**Background**
We make radio-control components on our own moulding and assembly lines. Builders of small boats and aircraft need a 9 gram micro servo: a small positioner that turns a rudder or flap to the angle that the receiver commands. It must replace any servo of its class without changes to the model.

**Goals**
- 180° of travel, 90° each way from neutral.
- At 4.8 V: nominally 0.157 N·m at stall, for moments only, and 500°/s unloaded.
- Hold 0.35 kg on a pushrod 15 mm from the output axis for long periods.
- Nominal mass 9 g without lead, plug and horn.
- Works cost of at most EUR 1.80, packed with one horn fitted and one spare.
- 500,000 a year.

**Constraints**
- Tray: opening 23.5 × 12.5 mm, with two 2 mm screws at 27.8 mm centres.
- Room: 18 mm below the tray's upper face and 20 mm above it, horn and its screw included. Servos stand side by side, so the body above the tray may be 36 mm long and 13.5 mm wide.
- Output: the class's 4.8 mm spline of 20 teeth, with a central 2 mm screw. Pushrods are 1 mm wire, and the user must be able to shorten the reach.
- Supply: 4.8 to 6 V, at most 3.4 W at 4.8 V, and never above 1 A.
- Command: 50 Hz pulses of 3 to 5 V on any supply in that range, 1.5 ms for neutral.
- Connection: at least 150 mm of free lead, to three 0.64 mm square pins at 2.54 mm pitch.
- Place: inside a closed hull or fuselage, sheltered from water.

# The design

**What the rudder asks of the output**

The steady load is 0.35 kg × 9.81 × 0.015 m = 0.052 N·m, a third of the stall torque. At stall the pushrod pulls with 0.157 / 0.015 = 10.5 N, and with 31 N if the user shortens the reach to 5 mm. I size the steady load for life and the stall for strength.

The tray opening leaves a case of 23.0 × 12.2 mm. With 0.9 mm walls, 21.2 × 10.4 mm remain inside. That width limits the motor and every gear.

**Standing the motor on end**

A brushed motor of 8 × 10 × 12 mm fits the width. It turns at 21,700 rpm on 4.8 V and stalls at 1 mN·m and 0.7 A.

Laid along the case, its 12 mm and a 9 mm position sensor would use 21 of the 21.2 mm before any shaft or pinion, and the drive would need a right-angle gear. Standing, the motor takes 8 mm of length and all shafts are parallel.

Below the tray the stack is then 0.9 mm floor, 1.4 mm for parts under the board, 0.8 mm board, 12 mm motor and 0.9 mm deck: 16.0 mm. The gears lie above the deck.

**261:1 between two axes**

500°/s is 83 rpm, so the ratio must be about 260:1. Four spur stages of 9:53, 10:50, 10:31 and 7:20 give 261:1. The first drives a gear on a steel pin, and the other three fold back and forth between that pin and the output axis, 6.0 mm apart.

Three stages would save height. With the last stage kept at 2.86:1, the other two would need 9.6:1 each. At 6 mm centres such a pinion has a pitch diameter of 2 × 6 / 10.6 = 1.1 mm, which leaves no body around a 1 mm pin.

At 88% a stage, the output gets 1 mN·m × 261 × 0.60 = 0.157 N·m. The force on the last wheel's teeth is 0.157 / 0.00444 = 35 N, so the wheels' faces grow from 0.8 to 1.1, 2.1 and 3.6 mm along the train. A 25° pressure angle and profile shift thicken the small pinions' teeth.

**Plastic teeth for the price**

Brass or steel gears would survive harder blows, but each needs cutting or sintering. At EUR 1.80 I mould them, wheel and pinion in one shot. The motor pinion and gear 1 are PA6. Gears 2 and 3 and the output gear are acetal, which yields at about 65 MPa against 50 for nylon.

I estimate nominal tooth bending at stall at up to 53 MPa, and about the yield in the root fillets. Gear 1's nylon sees 47 of its 50 MPa at the bore. So even a stall for moments isn't shown to be safe: the faces must grow, for which 3.5 mm of height is left, and repeated stalls be tested.

The two thick wheels are cored from below between three spokes, and the wheels' gates lie sunk in their undersides. The gaps under the wheels are 0.2 to 0.4 mm.

**Carrying the side load without ball bearings**

Ball bearings would also break the price, so the output runs plain. Its 4.8 mm neck turns in the top cover, and a 1.3 mm hardened shaft carries its lower end in a boss of the deck. With their separating force the teeth push with 39 N. If the 31 N of the shortest reach acts the same way, moments about that boss give (39 × 6.8 + 31 × 14.6) / 9.8 = 73 N at the neck. Over 4.8 × 1.6 mm that is 9.5 MPa.

The gear pin is a bought needle roller, 1 × 11.8 mm. Taken as a beam held at its ends, it sees 39 × 6.75 × 2.5 / 9.25 = 71 N·mm, or about 700 MPa. A soft pin would bend. It is pressed into the deck, and its upper end sits in the cover.

**Reading the angle at the output itself**

The lower shaft belongs to a 5 kΩ potentiometer under the deck. Its flat is 0.05 mm tight in the output gear, so gear play stays out of the reading. A magnetic sensor would not wear, but its chip would sit on the board, 12 mm below the deck, or need a second board. It loses on cost.

The controller stops at ±90°. A lug on the output gear meets ribs in the cover 4° further on.

**A case in three layers**

A case split lengthwise would put a seam through every bearing bore. I stack three parts instead: top cover, middle case with the deck, and bottom cover. Four 1 × 20 mm screws pass through from below and form their own thread up to 4.9 mm into the top cover.

All three are injection moulded in PA6, which fills the 0.6 mm tower wall and the thin screw corners more readily than ABS. At 500,000 a year the moulds pay. They ask for 0.5° of draft, near-even walls and openings along the pull.

**Electronics and lead**

One FR4 board, 20.4 × 9.8 mm, lies under the motor. The motor's tags and the potentiometer's legs solder straight into it, so there is no internal wiring beyond the lead.

On a 6 V supply the controller runs at about 5.3 V, and a logic input would ask 0.7 × 5.3 = 3.7 V. The pulse therefore goes to the controller's comparator. The controller also holds the motor to 4.8 V on average, so 6 V adds no torque to the teeth.

The lead has three 28 AWG cores. A slot 0.85 mm high pinches their 1.1 mm insulation at the end wall. Motor, potentiometer, pin, screws, lead, plug housing and contacts are bought.

**Building and opening it**

1. Snap the potentiometer into the middle case from below.
2. Join motor, pinion, board and lead, push them in from below, and solder the potentiometer's legs on the open underside.
3. Press in the pin, then drop on gears 1, 2 and 3 and the output gear, with grease.
4. Fit the top cover, then the bottom cover and the four screws.
5. Test, then fit the horn and its screw.

With the horn off, the same four screws open the servo for a change of gears.

**Check against the brief**

- Tray: the opening is met, with 0.25 mm left at each end and 0.15 mm at each side. The wires leave at one end, so the case must be tilted to pass them through; to be tested. The tab holes are at 27.8 mm. At 2.0 mm they would have no play round a 2 mm screw beyond what their open slots give, so they are 2.2 mm, which leaves 0.1 mm all round; to be tested.
- Room: met. 16.0 of 18 mm below, 16.5 of 20 mm above to the horn screw's head, 32 of 36 mm over the tabs, 12.2 of 13.5 mm wide.
- Travel: met, ±90°, with stops at 94°.
- Stall torque: 0.157 N·m calculated, at the nominal figure with no margin; to be tested.
- Speed: missed. 21,700 × 6 / 261 = 499°/s before gear drag, so less with it; how much less is to be tested. A lower ratio would cost stall torque and a faster winding more power, and neither has a margin, so I ask the buyer: may the speed lie somewhat below 500°/s?
- Lasting load: not shown. A third of the stall stress is 18 MPa in the teeth, and their creep must be worked out; wear and motor heating to be tested. A jammed rudder would keep the motor at stall and could burn it inside the hull, so after a moment the controller cuts the motor to 1.6 V on average, a third of 4.8 V, which is what the lasting load needs. The heating test sets how long that moment may be.
- Power: 4.8 × 0.7 = 3.36 W for the motor at stall, with no margin: the electronics' 10 mA make it 3.41 W, just over the 3.4 W. The controller must still trim the motor's pulses there, which costs less than 1% of the torque; to be tested.
- Current: 6 V across 6.9 Ω gives 0.87 A at stall. A reversal at full speed can pass 1 A, and 3.4 W at 4.8 V, so the controller lets the motor stop first, at the cost of a slower response; to be tested.
- Mass: about 4.5 g of bought parts and 4.3 g of mouldings and board; to be weighed.
- Spline, screw and pushrod: met, with 20 teeth on 4.8 mm, a 2 mm screw and six 1.1 mm holes from 5 to 15 mm.
- Command: comparator levels and program to be tested on the chip.
- Lead and plug: met, about 180 mm against 150 mm, with sockets for the given pins.
- Cost: not costed, so EUR 1.80 with packing and both horns must be worked out before release. Moulded gears, plain bearings, a potentiometer and a single board serve it.
- Volume: every made part except the board is moulded; line capacity is not costed, and 500,000 a year needs a sum of cavities and cycle times.

These points stay open, and I ask the buyer whether his builders can take the weak teeth, the free play and the lack of a brake:
- A blow on the rudder can strip teeth. The rims under the running pinions' teeth are thinner than good practice, because 261:1 leaves no more room.
- I estimate 2.2° of free play at the horn at drawn sizes, and about 3.4° in the middle of the moulding bands.
- The running fits need closer moulding than general tolerances. At the edge of the bands the second stage's contact ratio falls to about 1.0, which leaves no overlap, so its bands must be narrowed.
- Nothing is sealed, so water in the hull gets in. The servo suits only the sheltered place that the brief gives.
- There is no brake. Without pulses the output yields to a load.

I won't release the servo until the gears' faces have grown, the second stage's bands are narrowed, and the cut-back at stall, the trimmed pulses and the gentler reversal work on the chip. The speed waits for the buyer's answer, and until then the model keeps 261:1.

design.py (build123d, millimetres) builds the pieces and their assembly, and ends with product, the parts list, where each made piece names the folder of its shop programs.

FILE: design.py
"""9 g micro servo: three-part case, four spur stages, potentiometer feedback, horn, lead and plug."""

import math

from build123d import *


# The case parts share one origin, the middle of the base: x along the case (the lead at -x), y across, z up the output.

# Case
CASE_L = 23.0
CASE_W = 12.2
CORNER_R = 0.8
EDGE_R = 0.4
WALL = 0.9  # the case is black nylon, since its towers and screw corners are too thin for ABS to fill
FLOOR = 0.9
DRAFT = 0.5
LOW_SEAM = 5.6
HIGH_SEAM = 16.0
SEAM_BREAK = 0.15  # the broken edge that marks each seam
SHOULDER = 22.7
SHOULDER_R = 1.0
HOOD_L = 22.6
TOWER_TOP = 26.8
TOWER_D = 11.4
SMALL_TOWER_D = 5.7
TOWER_BORE = 10.15
SMALL_TOWER_BORE = 4.5
INSIDE_R = 0.25
TAB_SPAN = 32.0
TAB_T = 2.0
TAB_PITCH = 27.8  # the 9 g class's tray: two 2 mm screws beside a 23.5 x 12.5 opening
TAB_HOLE, TAB_SLOT = 2.2, 1.1
DECK_TOP, DECK_UNDER = HIGH_SEAM, HIGH_SEAM - WALL
SPIGOT_T, SPIGOT_H, SPIGOT_GAP = 0.7, 0.6, 11.0  # rims that locate the top cover, open beside the wheels
LIP_T, LIP_H, LIP_L = 0.45, 0.6, (16.0, 5.0)  # lips of the lower seam, on the sides and on the ends
PARTITION_T, PARTITION_H = 0.9, 5.0
RIB_T, MOTOR_PAD_W = 0.9, 3.0
CRUSH = 0.1  # ribs stand this far into what they grip
FIT = 0.05  # play a side between moulded parts that locate each other
LEAD_IN, SMALL_LEAD_IN = 0.3, 0.15

# Case screws, thread-forming 1 x 20
SCREW_D, SCREW_L = 1.0, 20.0
SCREW_X, SCREW_Y = 10.2, 4.8
SCREW_SEAT = 0.9  # the heads lie just inside the base
SCREW_CLEAR, SCREW_PILOT, TIP_ROOM = 1.15, 0.8, 0.6
PILLAR_R = 1.2
NOTCH_R = 1.1
CORNERS = [(sx * SCREW_X, sy * SCREW_Y) for sx in (-1, 1) for sy in (-1, 1)]

# Gear train: (pinion teeth, wheel teeth, module) from the motor to the output, 261:1 in all, greased
# At stall the stages carry 1.1, 4.6, 14 and 35 N. The wheels' teeth then bend with 15, 40, 42 and 53 MPa and the pinions' with 14, 36, 43 and 50,
# and the three running pinions bear 47, 36 and 43 at their bores. Acetal yields at 65, nylon (motor pinion, gear 1) at 50; the rated torque asks a third.
# Contact ratios are 1.30, 1.31, 1.34 and 1.20, or 1.17, 1.18, 1.25 and 1.12 with the play taken up; the horn has 2.2 degrees of free play.
STAGES = [(9, 53, 0.18), (10, 50, 0.2), (10, 31, 0.3), (7, 20, 0.45)]
TIPS = [(2.09, 9.82), (2.52, 10.26), (3.68, 9.44), (4.2, 9.45)]  # outside diameters of pinion and wheel
SHIFTS = [0.4, 0.4, 0.2, 0.28]  # modules; they thicken the pinion's teeth and thin the wheel's
CENTRES = [5.6, 6.0, 6.0, 6.0]
FACES = [0.8, 1.1, 2.1, 3.6]  # width of each stage's wheel
GAPS = [0.3, 0.3, 0.4, 0.2]  # under each wheel: more than the end play and the tilt of both neighbours
PRESSURE_ANGLE = 25
TIP_CLEARANCE, BACKLASH = 0.15, 0.05  # modules
WHEEL_R = [wheel / 2 for _, wheel in TIPS]
OUTPUT_X = -5.4
PIN_X = OUTPUT_X + CENTRES[3]
MOTOR_X = PIN_X + CENTRES[0]
END_PLAY, THRUST_PLAY = 0.05, 0.1  # at the idling gears' faces; over the output gear, and between its hub and gear 2
TIP_GAP, ROOF_GAP = 0.15, 0.2  # from the wheels' tips and faces to the case
RUNNING_PLAY = 0.03  # on the diameter: bores moulded on ground core pins, on ground shafts
BORE_BAND, WIDE_BAND = (-0.02, 0.045), (-0.02, 0.06)  # under and over the drawn diameter: the train's small bores; gear 3's long one and the motor's seat
FIRST_BAND = (0, 0.065)  # gear 1's bore, whose play lets it give way to the motor's pinion
PIN_BAND, KEY_BAND = (-0.05, 0.015), (-0.04, 0.04)  # the pin's seat in the deck, and the shaft's in the output gear
NECK_BAND, TOWER_BAND = (-0.06, 0.02), (-0.02, 0.075)  # the output's neck, and its bearing
PRESS, BUSH_PRESS = 0.02, 0.08  # on the diameter: on the pin (trapped at both ends) and under the motor's knurl, and on the motor's bush in the deck
KEY_TIGHT = 0.05  # across the potentiometer's flat, so that the feedback has no lost motion
GEAR_1_Z = DECK_TOP + GAPS[0]
GEAR_2_Z = GEAR_1_Z + FACES[0] + GAPS[1]
GEAR_3_Z = GEAR_2_Z + FACES[1] + GAPS[2]
OUTPUT_Z = GEAR_3_Z + FACES[2] + GAPS[3]
OUTPUT_FACE = OUTPUT_Z + FACES[3]
SOCKET_Z, SOCKET_D, SOCKET_TIE_W = OUTPUT_FACE + END_PLAY, 2.2, 2.8  # gear 3 ends under the pin's socket
WEB, HUB_R, GEAR_3_RIM_R, OUTPUT_RIM_R = 1.0, 1.5, 3.3, 2.75  # the two thick wheels are cored from below, between spokes
GATES, GATE_R, GATE_RECESS, DIMPLE_D, SPOKE_W = 3, 2.1, 0.25, 1.2, 1.0  # the gates' marks lie sunk in each wheel's underside
PIN_D, PIN_L, PIN_Z, PIN_END = 1.0, 11.8, 14.4, 0.1  # a needle roller; 1.1 mm of it bears in the top cover, with 24 MPa at stall
PIN_PLAY, PIN_ROOM = 0.01, 0.1  # round and over the pin in its socket
PIN_BOSS_D, SHAFT_BOSS_D = 2.6, 3.2
PINION_Z, PINION_L = 15.9, 1.8

# Output: the class's 4.8 mm spline of 20 teeth, with a 2 mm horn screw
SPLINE_D, SPLINE_ROOT, SPLINE_TEETH, SPLINE_L = 4.8, 4.3, 20, 3.0
SPLINE_TOP, SPLINE_TIGHT = 30.0, 0.04  # a push fit: the horn is this tight over the ridges, and as free in the grooves
HORN_SCREW_D, HORN_SCREW_L, HORN_SCREW_PILOT, PILOT_DEPTH = 2.0, 5.0, 1.6, 4.75
NECK_PLAY, BEARING_BOSS_D = 0.06, 6.2
STALL_TORQUE, MOTOR_VOLTS = 0.157, 4.8  # N m; on a higher supply the controller keeps the motor at these volts
TRAVEL, OVERRUN = 90, 4  # degrees each way, and further to the stops
LUG_R, LUG_ARC, LUG_H, STOP_ARC = (3.25, WHEEL_R[3]), 2 * 360 / STAGES[3][1], 0.9, 12

# Horn; its socket takes the 4.8 mm spline
HUB_D, HUB_H = 7.5, 4.0
ARM_T, ARM_ROOT, ARM_TIP_D, ARM_L = 1.5, 6.2, 3.7, 16.8
HORN_HOLES, HORN_HOLE_D, HORN_FIRST, HORN_PITCH = 6, 1.1, 5.0, 2.0
HORN_BORE = 2.6
SOCKET_DEPTH = 2.4
RECESS_D, RECESS_DEPTH = 4.6, 0.8
REACH = HORN_FIRST + (HORN_HOLES - 1) * HORN_PITCH

# Motor, a flat can 8 x 10 x 12
MOTOR_D, MOTOR_FLATS, MOTOR_L, MOTOR_CAP = 10.0, 8.0, 12.0, 1.6
MOTOR_BUSH_D, MOTOR_BUSH_H = 4.0, 0.7
MOTOR_TAIL_D, MOTOR_TAIL_H = 3.4, 0.8
MOTOR_SHAFT_D, SHAFT_PLAY, SHAFT_FLOAT = 0.8, 0.03, 0.05
KNURL_D, KNURL_L, KNURL_TEETH = 0.88, 1.4, 10
CAN_T, CAP_T, VENT_D, VENT_PITCH = 0.4, 0.8, 1.2, 7.0
AIR_GAP, MAGNET_ARC, BRUSH_T, BRUSH_H = 0.15, 96, 0.1, 0.7
COIL_END, COIL_R, COIL_SIZE, POLE_SLOT, POLE_ROOT = 0.8, 1.8, (1.8, 2.8), 0.9, 1.2
ARMATURE_D, ARMATURE_Z, ARMATURE_L, COMMUTATOR_D = 6.4, 1.4, 7.4, 1.8
TAG_Y, TAG_W, TAG_T, TAG_L = 3.4, 0.8, 0.2, 1.4

# Potentiometer, round, with a long hardened shaft, two snap hooks and three legs for the board
POT_D, POT_H, POT_ARC = 9.0, 3.2, 220
POT_SHAFT_D, POT_FLAT, POT_KEY_L = 1.3, 1.0, 1.6
POT_SHAFT_IN = 3.5  # in the output gear: the round part takes the tilting moment, the flat only turns the wiper
POT_PLAY = 0.08  # more than in the deck's boss, which so takes the output's side load
WIPER_D, WIPER_T, WIPER_ROOM, COLLAR_D = 5.6, 0.8, 0.2, 2.4
HOOK_Y, HOOK_W, HOOK_T, HOOK_ROOT = 4.3, 2.6, 0.6, 2.6
BARB, BARB_H, HOOK_ROOM = 0.35, 0.8, 0.4
HOOK_GRIP = 1.0  # from the seating face to the barbs, so that they clear the deck and spring out
LEG_X, LEG_PITCH, LEG_W, LEG_TIP_W, LEG_T, LEG_OUT = 4.82, 1.27, 0.8, 0.5, 0.25, 0.7

# Board, its origin under the middle of the case
BOARD_X, BOARD_W, BOARD_T, BOARD_CORNER = (-10.2, 10.2), 9.8, 0.8, 2.0
BOARD_TOP = DECK_UNDER - MOTOR_L
BOARD_Z = BOARD_TOP - BOARD_T
BOARD_BORE = 3.8
BOARD_RIBS, BOARD_PLAY = (-7.0, 4.5, 7.9), 0.15  # the ribs stop the motor before its bush can leave the deck
TAG_HOLE, LEG_HOLE, WIRE_HOLE = 1.0, 0.7, 0.6
TAG_PADS = [(MOTOR_X, y) for y in (-TAG_Y, TAG_Y)]
LEAD_PADS = [(-9.1, k * 1.4) for k in (-1, 0, 1)]  # signal, supply, ground
POT_PADS = [(OUTPUT_X + LEG_X, k * LEG_PITCH) for k in (-1, 0, 1)]  # logic supply, wiper, ground

# Lead and plug: JR type, three sockets at 2.54 mm for 0.64 mm square pins
CORE_D = 1.1
LEAD_Z = BOARD_TOP + CORE_D / 2
SLOT_W, SLOT_H = 3 * CORE_D + 2 * FIT, CORE_D - 0.25  # the slot pinches the insulation
PLUG_L, PLUG_W, PLUG_T, PLUG_PITCH = 14.0, 7.9, 2.6, 2.54
PLUG_BEVEL, PLUG_BEVEL_L = 0.7, 9.2
PLUG_CAVITY, PLUG_NOSE, PLUG_ENTRY = 1.7, 0.8, 0.9
CONTACT_W, CONTACT_BOX, CONTACT_L, CRIMP_L = 1.6, 5.5, 11.5, 3.0
LATCH_X, LATCH_L, LATCH_W = PLUG_NOSE + CONTACT_BOX, 3.0, 1.2
LANCE_L, LANCE_W, LANCE_H, HEADER_PIN = 2.0, 0.8, 0.4, 0.64

SERVO = Plane(origin=(0, 0, CASE_W / 2), x_dir=(0, 1, 0), z_dir=(-1, 0, 0)).location
LOOSE_HORN = Pos(17.3, 22.9, 0) * Rot(0, 0, 103)
PLUG = Pos(-32.4, 65.5, PLUG_W / 2) * Rot(0, 0, 16) * Rot(90, 0, 0)
LEAD_LOOP = [(-3.3, -18, 5.8), (2, -22.8, 5), (8.2, -26.3, 3.9), (15.6, -28.2, 2.7), (23, -27.8, 1.9), (34.6, -20.4, 1.7), (40, -14.4, 1.7), (45.8, 3.7, 1.7),
             (46.4, 12, 1.7), (41.6, 33, 1.7), (35, 47.2, 1.7), (21.4, 57.4, 1.7), (8.7, 64.9, 2), (-5.5, 69, 3.4)]  # the middle core

UP = (Align.CENTER, Align.CENTER, Align.MIN)
DOWN = (Align.CENTER, Align.CENTER, Align.MAX)


def lean(height):
    """What the draft takes off a side over that height."""
    return height * math.tan(math.radians(DRAFT))


def polar(radius, degrees):
    return radius * math.cos(math.radians(degrees)), radius * math.sin(math.radians(degrees))


def gear_outline(stage, pinion, facing):
    """Involute teeth of a stage's pinion or wheel, with fully rounded roots. Toward its mate, at the angle facing, a wheel has a tooth and a pinion a gap."""
    own, mate = (0, 1) if pinion else (1, 0)
    teeth, mate_teeth, module = STAGES[stage][own], STAGES[stage][mate], STAGES[stage][2]
    tip, mate_tip, shift = TIPS[stage][own] / 2, TIPS[stage][mate] / 2, SHIFTS[stage] * (1 if pinion else -1)
    alpha, centres, pitch = math.radians(PRESSURE_ANGLE), CENTRES[stage], 360 / teeth
    base, mate_base = (module * count / 2 * math.cos(alpha) for count in (teeth, mate_teeth))
    rolling_r, working = centres * teeth / (teeth + mate_teeth), math.acos((base + mate_base) / centres)
    thickness = math.pi * rolling_r / teeth + module * (2 * shift * math.tan(alpha) - BACKLASH / 2)
    foot = math.hypot(base, centres * math.sin(working) - math.sqrt(mate_tip ** 2 - mate_base ** 2))  # where the mate's tip first touches
    root = centres - mate_tip - module * TIP_CLEARANCE

    def half_angle(radius):
        roll = math.acos(base / radius)
        return math.degrees(thickness / (2 * rolling_r) + math.tan(working) - working - math.tan(roll) + roll)

    # the flank's tangent at the foot meets the root's tangent this far from the middle of the gap
    down, across = polar(foot, pitch / 2 - half_angle(foot))
    corner = across - (down - root) * math.tan(math.radians(pitch / 2 - half_angle(foot)) + math.acos(base / foot))
    corner_r, corner_angle = math.hypot(root, corner), math.degrees(math.atan2(corner, root))
    radii = [foot + (tip - foot) * (k / 5) ** 1.5 for k in range(6)]
    with BuildSketch() as outline:
        with BuildLine():
            for k in range(teeth):
                at = facing + pitch * (k + pinion / 2)
                gap = at + pitch / 2
                rising = [polar(r, at - half_angle(r)) for r in radii]
                falling = [polar(r, at + half_angle(r)) for r in reversed(radii)]
                Spline(*rising)
                ThreePointArc(rising[-1], polar(tip, at), falling[0])
                Spline(*falling)
                Bezier(falling[-1], polar(corner_r, gap - corner_angle), polar(root, gap))
                Bezier(polar(root, gap), polar(corner_r, gap + corner_angle), polar(foot, at + pitch - half_angle(foot)))
        make_face()
    return outline.sketch


def spline_outline(tight=0.0):
    """The output's serration, smaller by tight over its ridges and larger by as much in its grooves."""
    pitch, ridge, groove = 360 / SPLINE_TEETH, SPLINE_D - 0.02 - tight, SPLINE_ROOT + tight
    flanks = [(-0.38, groove), (-0.12, ridge), (0.12, ridge), (0.38, groove)]
    with BuildSketch() as outline:
        Polygon(*[polar(d / 2, pitch * (k + part)) for k in range(SPLINE_TEETH) for part, d in flanks], align=None)
    return outline.sketch


def room_outline(length, inset=0.0):
    """The inside of a case part of that length at its seam, between the four screw pillars."""
    with BuildSketch() as outline:
        Rectangle(length - 2 * (WALL + inset), CASE_W - 2 * (WALL + inset))
        with Locations(*CORNERS):
            Circle(PILLAR_R + inset, mode=Mode.SUBTRACT)
    return outline.sketch


def room(length, seam, end):
    """That outline sunk from the seam to the height end, with draft and a rounded floor."""
    with BuildPart(mode=Mode.PRIVATE) as hollow:
        extrude(Plane.XY.offset(seam) * room_outline(length), abs(end - seam), dir=(0, 0, math.copysign(1, end - seam)), taper=DRAFT)
        fillet(hollow.edges().group_by(Axis.Z)[-1 if end > seam else 0], INSIDE_R)
    return hollow.part


def wheel_core(rim, depth):
    """What is cored out of a thick wheel from below: a ring, less the spokes, which stop short of the underside and carry the gates."""
    with BuildPart(mode=Mode.PRIVATE) as core:
        with BuildSketch():
            Circle(rim)
            Circle(HUB_R, mode=Mode.SUBTRACT)
        extrude(amount=depth)
        fillet(core.edges().group_by(Axis.Z)[-1], INSIDE_R)
        with BuildSketch(Plane.XY.offset(GATE_RECESS)):
            with PolarLocations(GATE_R, GATES):
                Rectangle(rim, SPOKE_W)
        extrude(amount=depth, mode=Mode.SUBTRACT)
    return core.part


def lip_outline(grow=0.0):
    """The four lips along the inner edge of the lower seam."""
    with BuildSketch() as outline:
        with GridLocations(0, CASE_W - 2 * WALL + LIP_T - grow, 1, 2):
            Rectangle(LIP_L[0] + 2 * grow, LIP_T + 3 * grow)
        with GridLocations(CASE_L - 2 * WALL + LIP_T - grow, 0, 2, 1):
            Rectangle(LIP_T + 3 * grow, LIP_L[1] + 2 * grow)
    return outline.sketch


def sector(inner, outer, start, arc):
    with BuildSketch() as outline:
        with BuildLine():
            a = CenterArc((0, 0), inner, start, arc)
            b = CenterArc((0, 0), outer, start, arc)
            Line(a @ 0, b @ 0)
            Line(a @ 1, b @ 1)
        make_face()
    return outline.sketch


def motor_outline(inset=0.0):
    with BuildSketch() as outline:
        Circle(MOTOR_D / 2 - inset)
        Rectangle(MOTOR_FLATS - 2 * inset, MOTOR_D + 1, mode=Mode.INTERSECT)
    return outline.sketch


def key_outline(tight=0.0):
    """The flatted end of the potentiometer's shaft, smaller by tight across the flat."""
    with BuildSketch() as outline:
        Circle(POT_SHAFT_D / 2)
        with Locations((POT_FLAT - tight - POT_SHAFT_D / 2, 0)):
            Rectangle(POT_SHAFT_D, 2 * POT_SHAFT_D, align=(Align.MIN, Align.CENTER), mode=Mode.SUBTRACT)
    return outline.sketch


def lead_in(diameter, size, down):
    """Chamfers the mouth of a hole at each current location; the hole runs down or up from it."""
    radii = (diameter / 2, diameter / 2 + size)
    Cone(*(radii if down else radii[::-1]), size, align=DOWN if down else UP, mode=Mode.SUBTRACT)


def make_top_cover():
    roof, tower_roof, thrust = SHOULDER - WALL, TOWER_TOP - WALL, OUTPUT_FACE + THRUST_PLAY
    with BuildPart() as cover:
        # hood over the gears
        with BuildSketch(Plane.XY.offset(HIGH_SEAM)):
            Rectangle(HOOD_L, CASE_W)
        extrude(amount=SHOULDER - HIGH_SEAM, taper=DRAFT)
        fillet(cover.edges().group_by(Axis.Z)[-1].sort_by(Axis.X)[-1], SHOULDER_R)
        fillet([e for e in cover.edges() if e.center().Z > HIGH_SEAM + 1 and (abs(e.center().Y) > 1 or e.center().X < 0)], EDGE_R)
        # mounting tabs
        with BuildSketch(Plane.XY.offset(HIGH_SEAM)):
            RectangleRounded(TAB_SPAN, CASE_W, EDGE_R)
        extrude(amount=TAB_T, taper=DRAFT)
        with BuildSketch(Plane.XY.offset(HIGH_SEAM)):
            with PolarLocations(TAB_PITCH / 2, 2):
                Circle(TAB_HOLE / 2)
                Rectangle(TAB_SPAN - TAB_PITCH, TAB_SLOT, align=(Align.MIN, Align.CENTER))
        extrude(amount=TAB_T, mode=Mode.SUBTRACT)
        # towers over the output gear and the pin
        for x, diameter in ((OUTPUT_X, TOWER_D), (PIN_X, SMALL_TOWER_D)):
            with BuildPart() as tower:
                with Locations((x, 0, roof)):
                    Cone(diameter / 2, diameter / 2 - lean(TOWER_TOP - roof), TOWER_TOP - roof, align=UP)
                fillet(tower.edges().sort_by(Axis.Z)[-1], EDGE_R)
        # gear room
        add(room(HOOD_L, HIGH_SEAM, roof), mode=Mode.SUBTRACT)
        # bores of the towers, and room for gear 2 in the walls
        for x, radius, top in ((OUTPUT_X, TOWER_BORE / 2, tower_roof), (PIN_X, SMALL_TOWER_BORE / 2, tower_roof), (OUTPUT_X, WHEEL_R[1] + TIP_GAP, GEAR_3_Z + ROOF_GAP)):
            with Locations((x, 0, HIGH_SEAM)):
                Cone(radius + lean(roof - HIGH_SEAM), radius - lean(top - roof), top - HIGH_SEAM, align=UP, mode=Mode.SUBTRACT)
        # plain bearing of the output, whose lower end takes the thrust
        with Locations((OUTPUT_X, 0, thrust)):
            Cylinder(BEARING_BOSS_D / 2, tower_roof - thrust, align=UP)
            Cylinder((SPLINE_D + NECK_PLAY) / 2, TOWER_TOP - thrust, align=UP, mode=Mode.SUBTRACT)
            lead_in(SPLINE_D + NECK_PLAY, LEAD_IN, False)
        # two stops for the output gear's lug
        stop = 180 - TRAVEL - OVERRUN - LUG_ARC / 2
        for start in (stop - STOP_ARC, -stop):
            extrude(Pos(OUTPUT_X, 0, tower_roof) * sector((SPLINE_D + BEARING_BOSS_D) / 4, (TOWER_BORE + TOWER_D) / 4, start, STOP_ARC), LUG_H, dir=(0, 0, -1))
        # socket for the pin's upper end, tied to the output's bearing
        with Locations((PIN_X, 0, tower_roof)):
            Cylinder((SMALL_TOWER_BORE + SMALL_TOWER_D) / 4, tower_roof - OUTPUT_FACE - ROOF_GAP, align=DOWN)
            Box(CENTRES[3] - SPLINE_D / 2 - LEAD_IN, SOCKET_TIE_W, tower_roof - OUTPUT_FACE - ROOF_GAP, align=(Align.MAX, Align.CENTER, Align.MAX))
        with Locations((PIN_X, 0, SOCKET_Z)):
            Cylinder(SOCKET_D / 2, tower_roof - SOCKET_Z, align=UP)
            Cylinder((PIN_D + PIN_PLAY) / 2, PIN_Z + PIN_L + PIN_ROOM - SOCKET_Z, align=UP, mode=Mode.SUBTRACT)
            lead_in(PIN_D + PIN_PLAY, SMALL_LEAD_IN, False)
        # pilot holes of the case screws
        with Locations(*[(x, y, HIGH_SEAM) for x, y in CORNERS]):
            Cylinder(SCREW_PILOT / 2, SCREW_SEAT + SCREW_L + TIP_ROOM - HIGH_SEAM, align=UP, mode=Mode.SUBTRACT)
            lead_in(SCREW_PILOT, SMALL_LEAD_IN, False)
    return cover.part


def make_middle_case():
    with BuildPart() as case:
        with BuildSketch(Plane.XY.offset(LOW_SEAM)):
            RectangleRounded(CASE_L, CASE_W, CORNER_R)
        extrude(amount=HIGH_SEAM - LOW_SEAM, taper=DRAFT)
        chamfer(case.edges().group_by(Axis.Z)[-1], SEAM_BREAK)
        add(room(CASE_L, LOW_SEAM, DECK_UNDER), mode=Mode.SUBTRACT)
        # rims on the deck that locate the top cover
        extrude(Plane.XY.offset(DECK_TOP) * room_outline(HOOD_L, FIT), SPIGOT_H, taper=10)
        extrude(Plane.XY.offset(DECK_TOP) * room_outline(HOOD_L, FIT + SPIGOT_T), SPIGOT_H, mode=Mode.SUBTRACT)
        with Locations(((OUTPUT_X + PIN_X) / 2, 0, DECK_TOP)):
            Box(SPIGOT_GAP, CASE_W, SPIGOT_H, align=UP, mode=Mode.SUBTRACT)
        # lips into the bottom cover, and the tongue that grips the lead
        extrude(Plane.XY.offset(LOW_SEAM) * lip_outline(), LIP_H, dir=(0, 0, -1))
        with Locations((-(CASE_L - WALL) / 2, 0, LOW_SEAM)):
            Box(WALL, SLOT_W - 2 * FIT, LOW_SEAM - LEAD_Z - SLOT_H / 2, align=DOWN)
        # motor pocket: a partition and a pad hold the can's flats
        with BuildSketch(Plane.XY.offset(DECK_UNDER)):
            with Locations((MOTOR_X - MOTOR_FLATS / 2, 0)):
                Rectangle(PARTITION_T, CASE_W - WALL, align=(Align.MAX, Align.CENTER))
            with Locations((MOTOR_X + MOTOR_FLATS / 2, 0)):
                Rectangle(WALL, MOTOR_PAD_W, align=(Align.MIN, Align.CENTER))
        extrude(amount=PARTITION_H, dir=(0, 0, -1), taper=DRAFT)
        # three crush ribs, evenly spaced, centre the potentiometer
        with BuildSketch(Plane.XY.offset(DECK_UNDER)):
            with Locations((OUTPUT_X, 0)):
                with PolarLocations(POT_D / 2 - CRUSH, 3, start_angle=60):
                    Rectangle(3 * WALL, RIB_T, align=(Align.MIN, Align.CENTER))
            Rectangle(CASE_L - WALL, CASE_W - WALL, mode=Mode.INTERSECT)
        extrude(amount=POT_H - LEAD_IN, dir=(0, 0, -1), taper=DRAFT)
        with Locations((OUTPUT_X, 0, DECK_UNDER - POT_H + LEAD_IN)):
            lead_in(POT_D - 2 * CRUSH, LEAD_IN, False)
        # windows for the potentiometer's hooks, which catch on the deck and keep the body from turning
        with Locations((OUTPUT_X, 0, DECK_UNDER)):
            with GridLocations(0, 2 * HOOK_Y - HOOK_T - HOOK_ROOM, 1, 2):
                Box(HOOK_W + FIT, HOOK_T + HOOK_ROOM + FIT, DECK_TOP - DECK_UNDER, align=UP, mode=Mode.SUBTRACT)
        # boss for the gear pin
        with Locations((PIN_X, 0, PIN_Z - WALL)):
            Cylinder(PIN_BOSS_D / 2, GEAR_1_Z - END_PLAY - PIN_Z + WALL, align=UP)
        with Locations((PIN_X, 0, GEAR_1_Z - END_PLAY)):
            Cylinder((PIN_D - PRESS) / 2, GEAR_1_Z - END_PLAY - PIN_Z, align=DOWN, mode=Mode.SUBTRACT)
            lead_in(PIN_D - PRESS, SMALL_LEAD_IN, True)
        # boss that is the output's lower bearing and carries gear 2, cut back where gear 1 passes
        with BuildSketch(Plane.XY.offset(DECK_TOP)):
            with Locations((OUTPUT_X, 0)):
                Circle(SHAFT_BOSS_D / 2)
            with Locations((PIN_X, 0)):
                Circle(WHEEL_R[0] + TIP_GAP, mode=Mode.SUBTRACT)
        extrude(amount=GEAR_2_Z - END_PLAY - DECK_TOP)
        # seat of the motor's bush, and bore for the potentiometer's shaft
        for x, diameter, top in ((MOTOR_X, MOTOR_BUSH_D - BUSH_PRESS, DECK_TOP), (OUTPUT_X, POT_SHAFT_D + RUNNING_PLAY, GEAR_2_Z)):
            with Locations((x, 0, DECK_UNDER)):
                Cylinder(diameter / 2, top - DECK_UNDER, align=UP, mode=Mode.SUBTRACT)
                lead_in(diameter, SMALL_LEAD_IN, False)
        # screw holes, drafted from both ends
        half = (HIGH_SEAM - LOW_SEAM) / 2
        with Locations(*[(x, y, LOW_SEAM + half) for x, y in CORNERS]):
            Cone(SCREW_CLEAR / 2, SCREW_CLEAR / 2 + lean(half), half, align=UP, mode=Mode.SUBTRACT)
            Cone(SCREW_CLEAR / 2 + lean(half), SCREW_CLEAR / 2, half, align=DOWN, mode=Mode.SUBTRACT)
    return case.part


def make_bottom_cover():
    with BuildPart() as cover:
        with BuildSketch(Plane.XY.offset(LOW_SEAM - SEAM_BREAK)) as outline:
            RectangleRounded(CASE_L, CASE_W, CORNER_R)
        extrude(amount=LOW_SEAM - SEAM_BREAK, dir=(0, 0, -1), taper=DRAFT)
        fillet(cover.edges().group_by(Axis.Z)[0], EDGE_R)
        extrude(outline.sketch, SEAM_BREAK, taper=45)
        add(room(CASE_L, LOW_SEAM, FLOOR), mode=Mode.SUBTRACT)
        # rebates for the middle case's lips
        extrude(Plane.XY.offset(LOW_SEAM) * lip_outline(FIT), LIP_H + FIT, dir=(0, 0, -1), mode=Mode.SUBTRACT)
        # ribs under the board, and roofs over the screw heads
        with BuildSketch(Plane.XY.offset(FLOOR)):
            with Locations(*[(x, 0) for x in BOARD_RIBS]):
                Rectangle(RIB_T, CASE_W - WALL)
        extrude(amount=BOARD_Z - BOARD_PLAY - FLOOR)
        with BuildSketch(Plane.XY.offset(FLOOR)):
            with Locations(*CORNERS):
                Circle(NOTCH_R + WALL)
            Rectangle(CASE_L - WALL, CASE_W - WALL, mode=Mode.INTERSECT)
        extrude(amount=SCREW_SEAT + WALL - FLOOR)
        # open corners for the screw heads
        with BuildSketch():
            for x, y in CORNERS:
                with Locations((x + math.copysign(NOTCH_R, x), y + math.copysign(NOTCH_R, y))):
                    RectangleRounded(4 * NOTCH_R, 4 * NOTCH_R, NOTCH_R)
        extrude(amount=SCREW_SEAT, mode=Mode.SUBTRACT)
        with Locations(*CORNERS):
            Cylinder(SCREW_CLEAR / 2, LOW_SEAM, align=UP, mode=Mode.SUBTRACT)
        # slot for the lead
        with Locations((-(CASE_L - WALL) / 2, 0, LEAD_Z - SLOT_H / 2)):
            Box(2 * WALL, SLOT_W, LOW_SEAM, align=UP, mode=Mode.SUBTRACT)
    return cover.part


def make_pinion():
    with BuildPart() as pinion:
        extrude(gear_outline(0, True, 180), PINION_L, dir=(0, 0, 1))
        Cylinder((MOTOR_SHAFT_D - PRESS) / 2, PINION_L, align=UP, mode=Mode.SUBTRACT)
        lead_in(MOTOR_SHAFT_D - PRESS, SMALL_LEAD_IN, False)
    return pinion.part


def compound_gear(stage, wheel_facing, pinion_facing, length, shaft, rim=None):
    """The wheel of a stage with the next stage's pinion on it; a thick wheel is cored out to the radius rim, a thin one has dimples for its gates."""
    with BuildPart() as gear:
        extrude(gear_outline(stage, False, wheel_facing), FACES[stage], dir=(0, 0, 1))
        extrude(Plane.XY.offset(FACES[stage]) * gear_outline(stage + 1, True, pinion_facing), length - FACES[stage], dir=(0, 0, 1))
        if rim:
            add(wheel_core(rim, FACES[stage] - WEB), mode=Mode.SUBTRACT)
        else:
            with PolarLocations(GATE_R, GATES):
                Cylinder(DIMPLE_D / 2, GATE_RECESS, align=UP, mode=Mode.SUBTRACT)
        Cylinder((shaft + RUNNING_PLAY) / 2, length, align=UP, mode=Mode.SUBTRACT)
        lead_in(shaft + RUNNING_PLAY, SMALL_LEAD_IN, False)
    return gear.part


def make_gear_1():
    return compound_gear(0, 0, 180, GEAR_3_Z - GEAR_1_Z - END_PLAY, PIN_D)


def make_gear_2():
    return compound_gear(1, 0, 0, OUTPUT_Z - GEAR_2_Z - THRUST_PLAY, POT_SHAFT_D)


def make_gear_3():
    return compound_gear(2, 180, 180, SOCKET_Z - GEAR_3_Z - END_PLAY, PIN_D, rim=GEAR_3_RIM_R)


def make_output_gear():
    top = SPLINE_TOP - OUTPUT_Z
    with BuildPart() as gear:
        extrude(gear_outline(3, False, 0), FACES[3], dir=(0, 0, 1))
        add(wheel_core(OUTPUT_RIM_R, FACES[3] - WEB), mode=Mode.SUBTRACT)
        # neck, which runs in the tower, and spline
        with Locations((0, 0, FACES[3])):
            Cylinder(SPLINE_D / 2, top - SPLINE_L - FACES[3], align=UP)
        with BuildPart():
            extrude(Plane.XY.offset(top) * spline_outline(), SPLINE_L, dir=(0, 0, -1))
            with Locations((0, 0, top)):
                Cone(SPLINE_D / 2 - LEAD_IN + SPLINE_L, SPLINE_D / 2 - LEAD_IN, SPLINE_L, align=DOWN, mode=Mode.INTERSECT)
        # stop lug, on two gaps between teeth that the pinion never reaches
        extrude(sector(*LUG_R, 180 - LUG_ARC / 2, LUG_ARC), FACES[3] + LUG_H, dir=(0, 0, 1))
        # seat of the potentiometer's shaft: round, then flatted; its floor bears on the shaft's end
        Cylinder(POT_SHAFT_D / 2, POT_SHAFT_IN - POT_KEY_L + SMALL_LEAD_IN, align=UP, mode=Mode.SUBTRACT)
        extrude(key_outline(KEY_TIGHT), POT_SHAFT_IN, dir=(0, 0, 1), mode=Mode.SUBTRACT)
        lead_in(POT_SHAFT_D, SMALL_LEAD_IN, False)
        # pilot hole of the horn screw
        with Locations((0, 0, top)):
            Cylinder(HORN_SCREW_PILOT / 2, PILOT_DEPTH, align=DOWN, mode=Mode.SUBTRACT)
            lead_in(HORN_SCREW_PILOT, LEAD_IN, True)
    return gear.part


def make_horn():
    """Lies on its flat face, the arm along x and the socket upward."""
    tip_x = ARM_L - ARM_TIP_D / 2
    with BuildPart() as horn:
        with BuildSketch():
            Polygon((0, -ARM_ROOT / 2), (tip_x, -ARM_TIP_D / 2), (tip_x, ARM_TIP_D / 2), (0, ARM_ROOT / 2), align=None)
            with Locations((tip_x, 0)):
                Circle(ARM_TIP_D / 2)
        extrude(amount=ARM_T)
        Cone(HUB_D / 2, HUB_D / 2 - 2 * lean(HUB_H), HUB_H, align=UP)
        fillet(horn.edges().sort_by(Axis.Z)[-1], EDGE_R)
        extrude(Plane.XY.offset(HUB_H) * spline_outline(SPLINE_TIGHT), SOCKET_DEPTH, dir=(0, 0, -1), mode=Mode.SUBTRACT)
        with Locations((0, 0, HUB_H)):
            lead_in(SPLINE_ROOT - SMALL_LEAD_IN, LEAD_IN + SMALL_LEAD_IN, True)
        Cylinder(RECESS_D / 2, RECESS_DEPTH, align=UP, mode=Mode.SUBTRACT)
        Cylinder(HORN_BORE / 2, HUB_H, align=UP, mode=Mode.SUBTRACT)
        with Locations(*[(HORN_FIRST + k * HORN_PITCH, 0) for k in range(HORN_HOLES)]):
            Cylinder(HORN_HOLE_D / 2, ARM_T, align=UP, mode=Mode.SUBTRACT)
    return horn.part


def make_board():
    with BuildPart() as board:
        with BuildSketch() as outline:
            with Locations((BOARD_X[0], 0)):
                Rectangle(BOARD_X[1] - BOARD_X[0], BOARD_W, align=(Align.MIN, Align.CENTER))
            chamfer(outline.vertices(), BOARD_CORNER)
            for places, diameter in (([(MOTOR_X, 0)], BOARD_BORE), (TAG_PADS, TAG_HOLE), (POT_PADS, LEG_HOLE), (LEAD_PADS, WIRE_HOLE)):
                with Locations(*places):
                    Circle(diameter / 2, mode=Mode.SUBTRACT)
        extrude(amount=BOARD_T)
    return board.part


def make_motor_can():
    """The front face lies on z = 0."""
    with BuildPart() as can:
        extrude(motor_outline(), MOTOR_L - MOTOR_CAP, dir=(0, 0, -1))
        fillet(can.edges().group_by(Axis.Z)[-1], EDGE_R)
        extrude(Plane.XY.offset(-2 * CAN_T) * motor_outline(CAN_T), MOTOR_L, dir=(0, 0, -1), mode=Mode.SUBTRACT)
        Cylinder(MOTOR_BUSH_D / 2, MOTOR_BUSH_H, align=UP)
        chamfer(can.edges().sort_by(Axis.Z)[-1], 0.1)
        with GridLocations(0, VENT_PITCH, 1, 2):
            Hole(VENT_D / 2)
        Hole((MOTOR_SHAFT_D + SHAFT_PLAY) / 2)
    return can.part


def make_motor_magnet():
    with BuildPart() as magnet:
        extrude(Plane.XY.offset(-ARMATURE_Z) * sector(ARMATURE_D / 2 + AIR_GAP, MOTOR_D / 2 - CAN_T, 90 - MAGNET_ARC / 2, MAGNET_ARC), ARMATURE_L, dir=(0, 0, -1))
    return magnet.part


def make_motor_cap():
    with BuildPart() as cap:
        extrude(Plane.XY.offset(-MOTOR_L) * motor_outline(), MOTOR_CAP, dir=(0, 0, 1))
        extrude(Plane.XY.offset(CAP_T - MOTOR_L) * motor_outline(CAN_T), MOTOR_CAP, dir=(0, 0, 1), mode=Mode.SUBTRACT)
        with Locations((0, 0, -MOTOR_L)):
            Cylinder(MOTOR_TAIL_D / 2, MOTOR_TAIL_H, align=DOWN)
            with GridLocations(0, 2 * TAG_Y, 1, 2):
                Box(TAG_W, TAG_T, CAP_T, align=UP, mode=Mode.SUBTRACT)
        Hole((MOTOR_SHAFT_D + SHAFT_PLAY) / 2)
    return cap.part


def make_motor_brush():
    """A solder tag, and the leaf that lies on the commutator."""
    leaf_x = COMMUTATOR_D / 2
    with BuildPart() as brush:
        with Locations((0, TAG_Y, -MOTOR_L - TAG_L)):
            Box(TAG_W, TAG_T, TAG_L + CAP_T + LEAD_IN + BRUSH_H, align=UP)
        with BuildSketch(Plane.XY.offset(CAP_T + LEAD_IN - MOTOR_L)):
            with Locations((0, TAG_Y)):
                Rectangle(leaf_x + BRUSH_T, TAG_T, align=(Align.MIN, Align.CENTER))
            with Locations((leaf_x, TAG_Y)):
                Rectangle(BRUSH_T, TAG_Y + COMMUTATOR_D / 3, align=(Align.MIN, Align.MAX))
        extrude(amount=BRUSH_H)
    return brush.part


def make_motor_rotor():
    """Shaft with a knurled end, wound armature of three poles, and commutator."""
    with BuildPart() as rotor:
        with Locations((0, 0, -MOTOR_L - MOTOR_TAIL_H)):
            Cylinder(MOTOR_SHAFT_D / 2, MOTOR_L + MOTOR_TAIL_H + PINION_Z + PINION_L - DECK_UNDER, align=UP)
        chamfer(rotor.edges().filter_by(GeomType.CIRCLE), 0.1)
        with BuildSketch(Plane.XY.offset(PINION_Z + (PINION_L - KNURL_L) / 2 - DECK_UNDER)):
            Polygon(*[polar(KNURL_D / 2 if k % 2 else MOTOR_SHAFT_D - KNURL_D / 2, 180 * k / KNURL_TEETH) for k in range(2 * KNURL_TEETH)], align=None)
        extrude(amount=KNURL_L)
        with BuildSketch(Plane.XY.offset(-ARMATURE_Z - COIL_END)):
            Circle(ARMATURE_D / 2)
            with PolarLocations(POLE_ROOT, 3):
                Rectangle(ARMATURE_D, POLE_SLOT, align=(Align.MIN, Align.CENTER), mode=Mode.SUBTRACT)
        extrude(amount=2 * COIL_END - ARMATURE_L)
        with BuildSketch(Plane.XY.offset(-ARMATURE_Z)):
            with PolarLocations(COIL_R, 3, start_angle=60):
                RectangleRounded(*COIL_SIZE, EDGE_R)
        extrude(amount=-ARMATURE_L)
        with Locations((0, 0, CAP_T + SHAFT_FLOAT - MOTOR_L)):
            Cylinder(COMMUTATOR_D / 2, MOTOR_L - 2 * CAN_T - CAP_T - 2 * SHAFT_FLOAT, align=UP)
    return rotor.part


def make_pot_body():
    """The face that seats under the deck lies on z = 0."""
    catch, leg_z, leg_end = HOOK_GRIP, 2 * LEAD_IN - POT_H, BOARD_Z - LEG_OUT - DECK_UNDER
    with BuildPart() as body:
        Cylinder(POT_D / 2, POT_H, align=DOWN)
        chamfer(body.edges().filter_by(GeomType.CIRCLE), LEAD_IN)
        # hooks, each free to bend in a slot of the body
        with PolarLocations(HOOK_Y - HOOK_T - HOOK_ROOM, 2, start_angle=90):
            Box(POT_D, HOOK_W + 2 * LEAD_IN, HOOK_ROOT, align=(Align.MIN, Align.CENTER, Align.MAX), mode=Mode.SUBTRACT)
        with BuildSketch(Plane.YZ):
            Polygon((HOOK_Y - HOOK_T, -HOOK_ROOT), (HOOK_Y, -HOOK_ROOT), (HOOK_Y, catch), (HOOK_Y + BARB, catch), (HOOK_Y - FIT, catch + BARB_H), (HOOK_Y - HOOK_T, catch + BARB_H), align=None)
            mirror(about=Plane.YZ)
        extrude(amount=HOOK_W / 2, both=True)
        # legs: out of the side and down through the board, with pointed tips
        with Locations(*[(LEG_X + LEG_T / 2, y, leg_z) for _, y in POT_PADS]):
            Box(LEG_X - HOOK_Y + HOOK_T, LEG_W, LEG_T, align=(Align.MAX, Align.CENTER, Align.MIN))
        with BuildSketch(Plane.YZ.offset(LEG_X)):
            with Locations(*[(y, leg_end) for _, y in POT_PADS]):
                tip_l = LEG_OUT + 2 * BOARD_T
                side = [(FIT, 0), (LEG_TIP_W / 2, LEAD_IN), (LEG_TIP_W / 2, tip_l), (LEG_W / 2, tip_l + LEAD_IN), (LEG_W / 2, leg_z - leg_end)]
                Polygon(*side, *[(-y, z) for y, z in reversed(side)], align=None)
        extrude(amount=LEG_T / 2, both=True)
        with Locations((0, 0, -POT_H / 2)):
            Cylinder(WIPER_D / 2 + WIPER_ROOM, WIPER_T + 2 * WIPER_ROOM, mode=Mode.SUBTRACT)
        Hole((POT_SHAFT_D + POT_PLAY) / 2)
    return body.part


def make_pot_shaft():
    """The collar bears on the body's floor, so that a push on the horn passes by the wiper and by gear 2."""
    key_z = OUTPUT_Z + POT_SHAFT_IN - POT_KEY_L - DECK_UNDER
    with BuildPart() as shaft:
        with Locations((0, 0, -POT_H)):
            Cylinder(POT_SHAFT_D / 2, key_z + POT_H, align=UP)
        with Locations((0, 0, -POT_H / 2)):
            Cylinder(WIPER_D / 2, WIPER_T)
            Cylinder(COLLAR_D / 2, WIPER_T / 2 + WIPER_ROOM, align=DOWN)
        extrude(Plane.XY.offset(key_z) * key_outline(), POT_KEY_L, dir=(0, 0, 1))
        chamfer(shaft.edges().group_by(Axis.Z)[-1], PIN_END)
    return shaft.part


def make_pin():
    """Needle roller, ISO 3096."""
    with BuildPart() as pin:
        Cylinder(PIN_D / 2, PIN_L, align=UP)
        chamfer(pin.edges().filter_by(GeomType.CIRCLE), PIN_END)
    return pin.part


def tapping_screw(d, length):
    """Pan head with a cross recess; the head bears on z = 0."""
    head_r, head_h = 0.95 * d, 0.83 * d
    with BuildPart() as screw:
        with BuildSketch(Plane.XZ):
            with BuildLine():
                Polyline((0.65 * d, head_h), (0, head_h), (0, -length), (0.1 * d, -length), (d / 2, 0.8 * d - length), (d / 2, 0), (head_r, 0), (head_r, 0.45 * d))
                RadiusArc((head_r, 0.45 * d), (0.65 * d, head_h), -0.45 * d)
            make_face()
        revolve(axis=Axis.Z)
        for plane in (Plane.XZ, Plane.YZ):
            with BuildSketch(plane):
                Polygon((-0.15 * d, 0.25 * d), (0.15 * d, 0.25 * d), (0.55 * d, head_h), (-0.55 * d, head_h), align=None)
            extrude(amount=0.12 * d, both=True, mode=Mode.SUBTRACT)
    return screw.part


def make_case_screw():
    return tapping_screw(SCREW_D, SCREW_L)


def make_horn_screw():
    return tapping_screw(HORN_SCREW_D, HORN_SCREW_L)


def make_plug_housing():
    """The mouth lies on x = 0, the wires come in from +x; the bevels that key it face +z."""
    ways = [(k * PLUG_PITCH, 0) for k in (-1, 0, 1)]
    with BuildPart() as plug:
        Box(PLUG_L, PLUG_W, PLUG_T, align=(Align.MIN, Align.CENTER, Align.CENTER))
        with BuildSketch(Plane.YZ):
            with Locations((-PLUG_W / 2, PLUG_T / 2), (PLUG_W / 2, PLUG_T / 2)):
                RegularPolygon(PLUG_BEVEL, 4)
        extrude(amount=PLUG_BEVEL_L, mode=Mode.SUBTRACT)
        for start, size in ((0, PLUG_ENTRY), (PLUG_NOSE, PLUG_CAVITY)):
            with BuildSketch(Plane.YZ.offset(start)):
                with Locations(*ways):
                    Rectangle(size, size)
            extrude(amount=PLUG_L, mode=Mode.SUBTRACT)
        with BuildSketch(Plane.YZ):
            with Locations(*ways):
                Rectangle(PLUG_ENTRY + 2 * LEAD_IN, PLUG_ENTRY + 2 * LEAD_IN)
        extrude(amount=LEAD_IN, taper=45, mode=Mode.SUBTRACT)
        # windows that the contacts' lances latch into
        with Locations(*[(LATCH_X - LATCH_L / 2, y, -PLUG_T / 2) for y, _ in ways]):
            Box(LATCH_L, LATCH_W, PLUG_T, mode=Mode.SUBTRACT)
    return plug.part


def make_contact():
    """A box for the pin with a lance under it, and a barrel crimped on the wire."""
    with BuildPart() as contact:
        with BuildSketch(Plane.YZ):
            Rectangle(CONTACT_W, CONTACT_W)
        extrude(amount=CONTACT_BOX + 1)
        with BuildSketch(Plane.YZ):
            Circle(CONTACT_W / 2 - FIT)
        extrude(amount=CONTACT_L)
        with BuildSketch(Plane.YZ):
            Rectangle(HEADER_PIN, HEADER_PIN)
        extrude(amount=CONTACT_BOX, mode=Mode.SUBTRACT)
        with BuildSketch(Plane.YZ.offset(CONTACT_L)):
            Circle(CORE_D / 2 + FIT)
        extrude(amount=-CRIMP_L, mode=Mode.SUBTRACT)
        with BuildSketch(Plane.XZ):
            Polygon((CONTACT_BOX - LANCE_L, -CONTACT_W / 2), (CONTACT_BOX - FIT, -CONTACT_W / 2 - LANCE_H), (CONTACT_BOX - FIT, -CONTACT_W / 2), align=None)
        extrude(amount=LANCE_W / 2, both=True)
    return contact.part


def point(place, x, y, z):
    return list((place * Pos(x, y, z)).position)


def way(place, x, y, z):
    return list((place * Pos(x, y, z)).position - place.position)


def lead_core(k):
    """From its pad through the slot and round the loop to its contact; k is 1 for the upper core and -1 for the lower."""
    in_case = [point(SERVO, *LEAD_PADS[1 - k], LEAD_Z), *[point(SERVO, x - CASE_L / 2, -k * CORE_D, LEAD_Z) for x in (WALL, -0.5)]]
    in_plug = [point(PLUG, x, k * PLUG_PITCH, 0) for x in (PLUG_L, PLUG_NOSE + CONTACT_L - CRIMP_L)]
    loop = [Vector(p) for p in (in_case[-1], *[(x, y, z + k * CORE_D) for x, y, z in LEAD_LOOP], in_plug[0])]
    return [*[["case", p, way(SERVO, -1, 0, 0)] for p in in_case],
            *[["case", list(p), list(((p - a).normalized() + (b - p).normalized()).normalized())] for a, p, b in zip(loop, loop[1:], loop[2:])],
            *[["case", p, way(PLUG, -1, 0, 0)] for p in in_plug]]

if __name__ == "__main__":
    motor_at, pot_at = SERVO * Pos(MOTOR_X, 0, DECK_UNDER), SERVO * Pos(OUTPUT_X, 0, DECK_UNDER)
    horn_top = SPLINE_TOP + HUB_H - SOCKET_DEPTH
    horn, case_screw, contact = make_horn(), make_case_screw(), make_contact()
    magnet, brush = make_motor_magnet(), make_motor_brush()
    assembly = Compound(children=[
        SERVO * make_middle_case(),  # Middle case-1
        SERVO * make_top_cover(),  # Top cover-1
        SERVO * make_bottom_cover(),  # Bottom cover-1
        *[SERVO * Pos(x, y, SCREW_SEAT) * Rot(180, 0, 0) * case_screw for x, y in CORNERS],  # Case screw
        motor_at * make_motor_can(),  # Motor can-1
        motor_at * make_motor_cap(),  # Motor cap-1
        *[motor_at * Rot(0, 0, turn) * magnet for turn in (0, 180)],  # Motor magnet
        *[motor_at * Rot(0, 0, turn) * brush for turn in (0, 180)],  # Motor brush
        motor_at * make_motor_rotor(),  # Motor rotor-1
        pot_at * make_pot_body(),  # Potentiometer body-1
        pot_at * make_pot_shaft(),  # Potentiometer shaft-1
        SERVO * Pos(0, 0, BOARD_Z) * make_board(),  # Board-1
        SERVO * Pos(PIN_X, 0, PIN_Z) * make_pin(),  # Gear pin-1
        SERVO * Pos(MOTOR_X, 0, PINION_Z) * make_pinion(),  # Pinion-1
        SERVO * Pos(PIN_X, 0, GEAR_1_Z) * make_gear_1(),  # First gear-1
        SERVO * Pos(OUTPUT_X, 0, GEAR_2_Z) * make_gear_2(),  # Second gear-1
        SERVO * Pos(PIN_X, 0, GEAR_3_Z) * make_gear_3(),  # Third gear-1
        SERVO * Pos(OUTPUT_X, 0, OUTPUT_Z) * make_output_gear(),  # Output gear-1
        SERVO * Pos(OUTPUT_X, 0, horn_top) * Rot(0, 0, -90) * Rot(180, 0, 0) * horn,  # Horn-1
        SERVO * Pos(OUTPUT_X, 0, horn_top - RECESS_DEPTH) * make_horn_screw(),  # Horn screw-1
        LOOSE_HORN * horn,  # Horn-2
        PLUG * make_plug_housing(),  # Plug housing-1
        *[PLUG * Pos(PLUG_NOSE, k * PLUG_PITCH, 0) * contact for k in (-1, 0, 1)],  # Plug contact
    ])

    MOTOR = "brushed DC motor 8 x 10 x 12, 4.8 V, 21700 rpm, stall 0.7 A and 1 mN m, knurled shaft 0.8"
    POT = f"servo potentiometer 9 mm, 5k linear over {POT_ARC} degrees, snap-in for a {HOOK_GRIP:g} mm panel, board legs, flatted shaft 1.3 of hardened stainless steel"
    up, down = way(SERVO, 0, 0, 1), way(SERVO, 0, 0, -1)
    screws = [f"Case screw-{k}" for k in (1, 2, 3, 4)]
    contacts = [f"Plug contact-{k}" for k in (1, 2, 3)]
    ratio = [-large / small for small, large, _ in STAGES]

    def hinge(name, x):
        return {"name": name, "type": "hinge", "on": "case", "moves": name, "at": point(SERVO, x, 0, DECK_TOP), "axis": up}

    product = {
        "name": "9 g micro servo",
        "yearly": 500000,
        "pieces": {
            "Top cover": {"folder": "top_cover", "material": "PA6", "finish": "black plastic"},
            "Middle case": {"folder": "middle_case", "material": "PA6", "finish": "black plastic"},
            "Bottom cover": {"folder": "bottom_cover", "material": "PA6", "finish": "black plastic"},
            "Pinion": {"folder": "pinion", "material": "PA6", "finish": "white plastic"},
            "First gear": {"folder": "gear_1", "material": "PA6", "finish": "white plastic"},
            "Second gear": {"folder": "gear_2", "material": "acetal (POM)", "finish": "white plastic"},
            "Third gear": {"folder": "gear_3", "material": "acetal (POM)", "finish": "white plastic"},
            "Output gear": {"folder": "output_gear", "material": "acetal (POM)", "finish": "white plastic"},
            "Horn": {"folder": "horn", "material": "PA6", "finish": "white plastic"},
            "Board": {"folder": "board", "material": "FR4", "finish": "green"},
            "Motor can": {"bought": MOTOR, "material": "steel", "finish": "zinc steel", "grams": 1.35},
            "Motor magnet": {"bought": MOTOR, "material": "ferrite", "finish": "dark grey paint", "grams": 0.3},
            "Motor brush": {"bought": MOTOR, "material": "phosphor bronze", "finish": "brass", "grams": 0.008},
            "Motor cap": {"bought": MOTOR, "material": "PA6", "finish": "black plastic", "grams": 0.1},
            "Motor rotor": {"bought": MOTOR, "material": "steel", "finish": "steel", "grams": 1.3},
            "Potentiometer body": {"bought": POT, "material": "PBT", "finish": "black plastic", "grams": 0.35},
            "Potentiometer shaft": {"bought": POT, "material": "steel", "finish": "steel", "grams": 0.2},
            "Gear pin": {"bought": "needle roller 1 x 11.8, length -0.2, hardened and ground", "material": "bearing steel 100Cr6", "finish": "steel", "grams": 0.07},
            "Case screw": {"bought": "TAPPING 1x20"},
            "Horn screw": {"bought": "TAPPING 2x5"},
            "Plug housing": {"bought": "servo plug housing, JR type, 3 ways, 2.54 mm", "material": "PA6", "finish": "#3c3c3c plastic", "grams": 0.2},
            "Plug contact": {"bought": "crimp socket contact for 0.64 mm pins, 28 AWG, 2 A", "material": "phosphor bronze", "finish": "brass", "grams": 0.06},
        },
        "bodies": {
            "case": ["Middle case-1"],
            # the output gear is keyed on a tight flat, and lies between the shaft's end and the top cover; it runs in the tower, and by the shaft in the deck's boss
            "output": ["Output gear-1", "Potentiometer shaft-1", "Horn-1", "Horn screw-1"],
            "third gear": ["Third gear-1"],
            "second gear": ["Second gear-1"],
            "first gear": ["First gear-1"],
            "rotor": ["Motor rotor-1", "Pinion-1"],
        },
        "joins": [
            ["Gear pin-1", "Middle case-1", "press"],
            ["Motor can-1", "Middle case-1", "press"],
            ["Potentiometer body-1", "Middle case-1", "press"],  # its face under the deck, its rim between three crush ribs
            ["Potentiometer body-1", "Middle case-1", "snap"],  # its hooks hand a push on the horn to the deck
            ["Pinion-1", "Motor rotor-1", "press"],
            ["Horn-1", "Output gear-1", "press"],
            *[["Board-1", f"Motor brush-{k}", "solder"] for k in (1, 2)],
            ["Board-1", "Potentiometer body-1", "solder"],
            *[[c, "Plug housing-1", "snap"] for c in contacts],
        ],
        "joints": [
            {**hinge("output", OUTPUT_X), "range": [-TRAVEL, TRAVEL]},  # the controller's; the lug meets its stops OVERRUN further on
            hinge("third gear", PIN_X),
            hinge("second gear", OUTPUT_X),
            hinge("first gear", PIN_X),
            hinge("rotor", MOTOR_X),
        ],
        "couples": [
            {"follows": "third gear", "drive": "output", "ratio": ratio[3], "between": ["Third gear-1", "Output gear-1"]},
            {"follows": "second gear", "drive": "third gear", "ratio": ratio[2], "between": ["Second gear-1", "Third gear-1"]},
            {"follows": "first gear", "drive": "second gear", "ratio": ratio[1], "between": ["First gear-1", "Second gear-1"]},
            {"follows": "rotor", "drive": "first gear", "ratio": ratio[0], "between": ["Pinion-1", "First gear-1"]},
        ],
        # 1 mN m x 261 x 0.88 a stage gives 0.157 N m at stall, for moments only, and a third of it for steady use; 21700 rpm / 261 gives 60 degrees in 0.12 s
        "drives": [{"joint": "output", "by": ["Motor can-1", "Motor rotor-1"], "rated": round(STALL_TORQUE / 3, 3), "peak": STALL_TORQUE, "speed": 500, "brake": False}],
        "tools": [{"on": "Horn-1", "at": point(SERVO, OUTPUT_X, -REACH, horn_top - ARM_T / 2), "payload_kg": 0.35}],
        # +5V: 4.8 to 6 V from the receiver, by the red core and back by the black one (28 AWG, 2 A contacts); 10 mA idle, 0.7 A stalled, in pulses of 0.9 A at 6 V.
        # VCC: +5V less one diode, 6 mA, for the controller U1 (ATtiny202) and the potentiometer.
        # U1 gets its program on the board's panel. It closes the position loop, keeps the output off its stops, and the motor at 4.8 V or less.
        # After a moment at stall it cuts the motor to 1.6 V, and before a reversal it lets the motor stop.
        # Motor: H-bridge Q1 to Q4 (DMP3099L and DMG3404L, 3 A) on +5V; its two tags are soldered into the board.
        # Potentiometer: its three legs are soldered into the board, on VCC, U1's analogue input and ground.
        # Command: the white core, through 4k7 to U1's comparator, which takes pulses of 3 to 5 V on any supply; 50 Hz, 1.5 ms is neutral. There is no brake and no stop button: without pulses the motor gets no current.
        "cables": [{"d": CORE_D, "finish": f"{colour} plastic", "through": lead_core(k)} for k, colour in ((1, "white"), (0, "red"), (-1, "black"))],
        "order": [
            {"put": ["Middle case-1"]},
            {"put": ["Potentiometer body-1", "Potentiometer shaft-1"], "from": down, "travel": 25},
            {"group": "drive", "steps": [
                {"put": ["Motor can-1", "Motor cap-1", "Motor rotor-1", "Motor magnet-1", "Motor magnet-2", "Motor brush-1", "Motor brush-2"]},
                {"put": ["Pinion-1"], "from": up, "travel": 5},
                {"put": ["Board-1"], "from": down, "travel": 5},
            ]},
            {"put": ["@drive"], "from": down, "travel": 18},  # the potentiometer's legs enter the board, and are soldered on its open underside
            {"put": ["Gear pin-1"], "from": up, "travel": 12},
            {"put": ["First gear-1"], "from": up, "travel": 12},
            {"put": ["Second gear-1"], "from": up, "travel": 12},
            {"put": ["Third gear-1"], "from": up, "travel": 10},
            {"put": ["Output gear-1"], "from": up, "travel": 8},
            {"put": ["Top cover-1"], "from": up, "travel": 18},
            {"put": ["Bottom cover-1"], "from": down, "travel": 8},
            {"put": screws, "from": down, "travel": 24},
            {"put": ["Horn-1"], "from": up, "travel": 6},
            {"put": ["Horn screw-1"], "from": up, "travel": 8},
            {"group": "plug", "steps": [
                {"put": ["Plug housing-1"]},
                {"put": contacts, "from": way(PLUG, 1, 0, 0), "travel": 15},
            ]},
            {"put": ["@plug"], "from": [0, 0, 1], "travel": 10},
            {"put": ["Horn-2"], "from": [0, 0, 1], "travel": 10},
        ],
        "beside": ["Horn-2"],
        "show": [
            {"move": {"output": TRAVEL}, "seconds": 1.2},
            {"move": {"output": -TRAVEL}, "seconds": 2.0},
            {"move": {"output": 35}, "seconds": 1.2},
            {"move": {"output": -35}, "seconds": 0.9},
            {"move": {"output": 0}, "seconds": 0.7},
        ],
        "spec": {
            "grams": 9, "volts": MOTOR_VOLTS, "watts": 3.4,
            "loads": [{"joint": "output", "newton_metres": STALL_TORQUE}],
        },
        "tolerances": {
            "Middle case": {"features": [{"at": [OUTPUT_X, 0, DECK_TOP], "size": BORE_BAND},
                                         {"at": [PIN_X, 0, DECK_UNDER], "size": PIN_BAND},
                                         {"at": [MOTOR_X, 0, DECK_TOP - LEAD_IN], "size": WIDE_BAND}]},
            "Top cover": {"features": [{"at": [OUTPUT_X, 0, TOWER_TOP - WALL], "size": TOWER_BAND},
                                       {"at": [PIN_X, 0, TOWER_TOP - WALL], "size": BORE_BAND}]},
            "Pinion": {"features": [{"at": [0, 0, PINION_L / 2], "size": BORE_BAND}]},
            "First gear": {"features": [{"at": [0, 0, FACES[0]], "size": FIRST_BAND}]},
            "Second gear": {"features": [{"at": [0, 0, FACES[1]], "size": BORE_BAND}]},
            "Third gear": {"features": [{"at": [0, 0, FACES[2]], "size": WIDE_BAND}]},
            "Output gear": {"features": [{"at": [0, 0, POT_SHAFT_IN / 4], "size": KEY_BAND},
                                         {"at": [SPLINE_D / 2, 0, TOWER_TOP - WALL - OUTPUT_Z], "size": NECK_BAND}]},
        },
    }
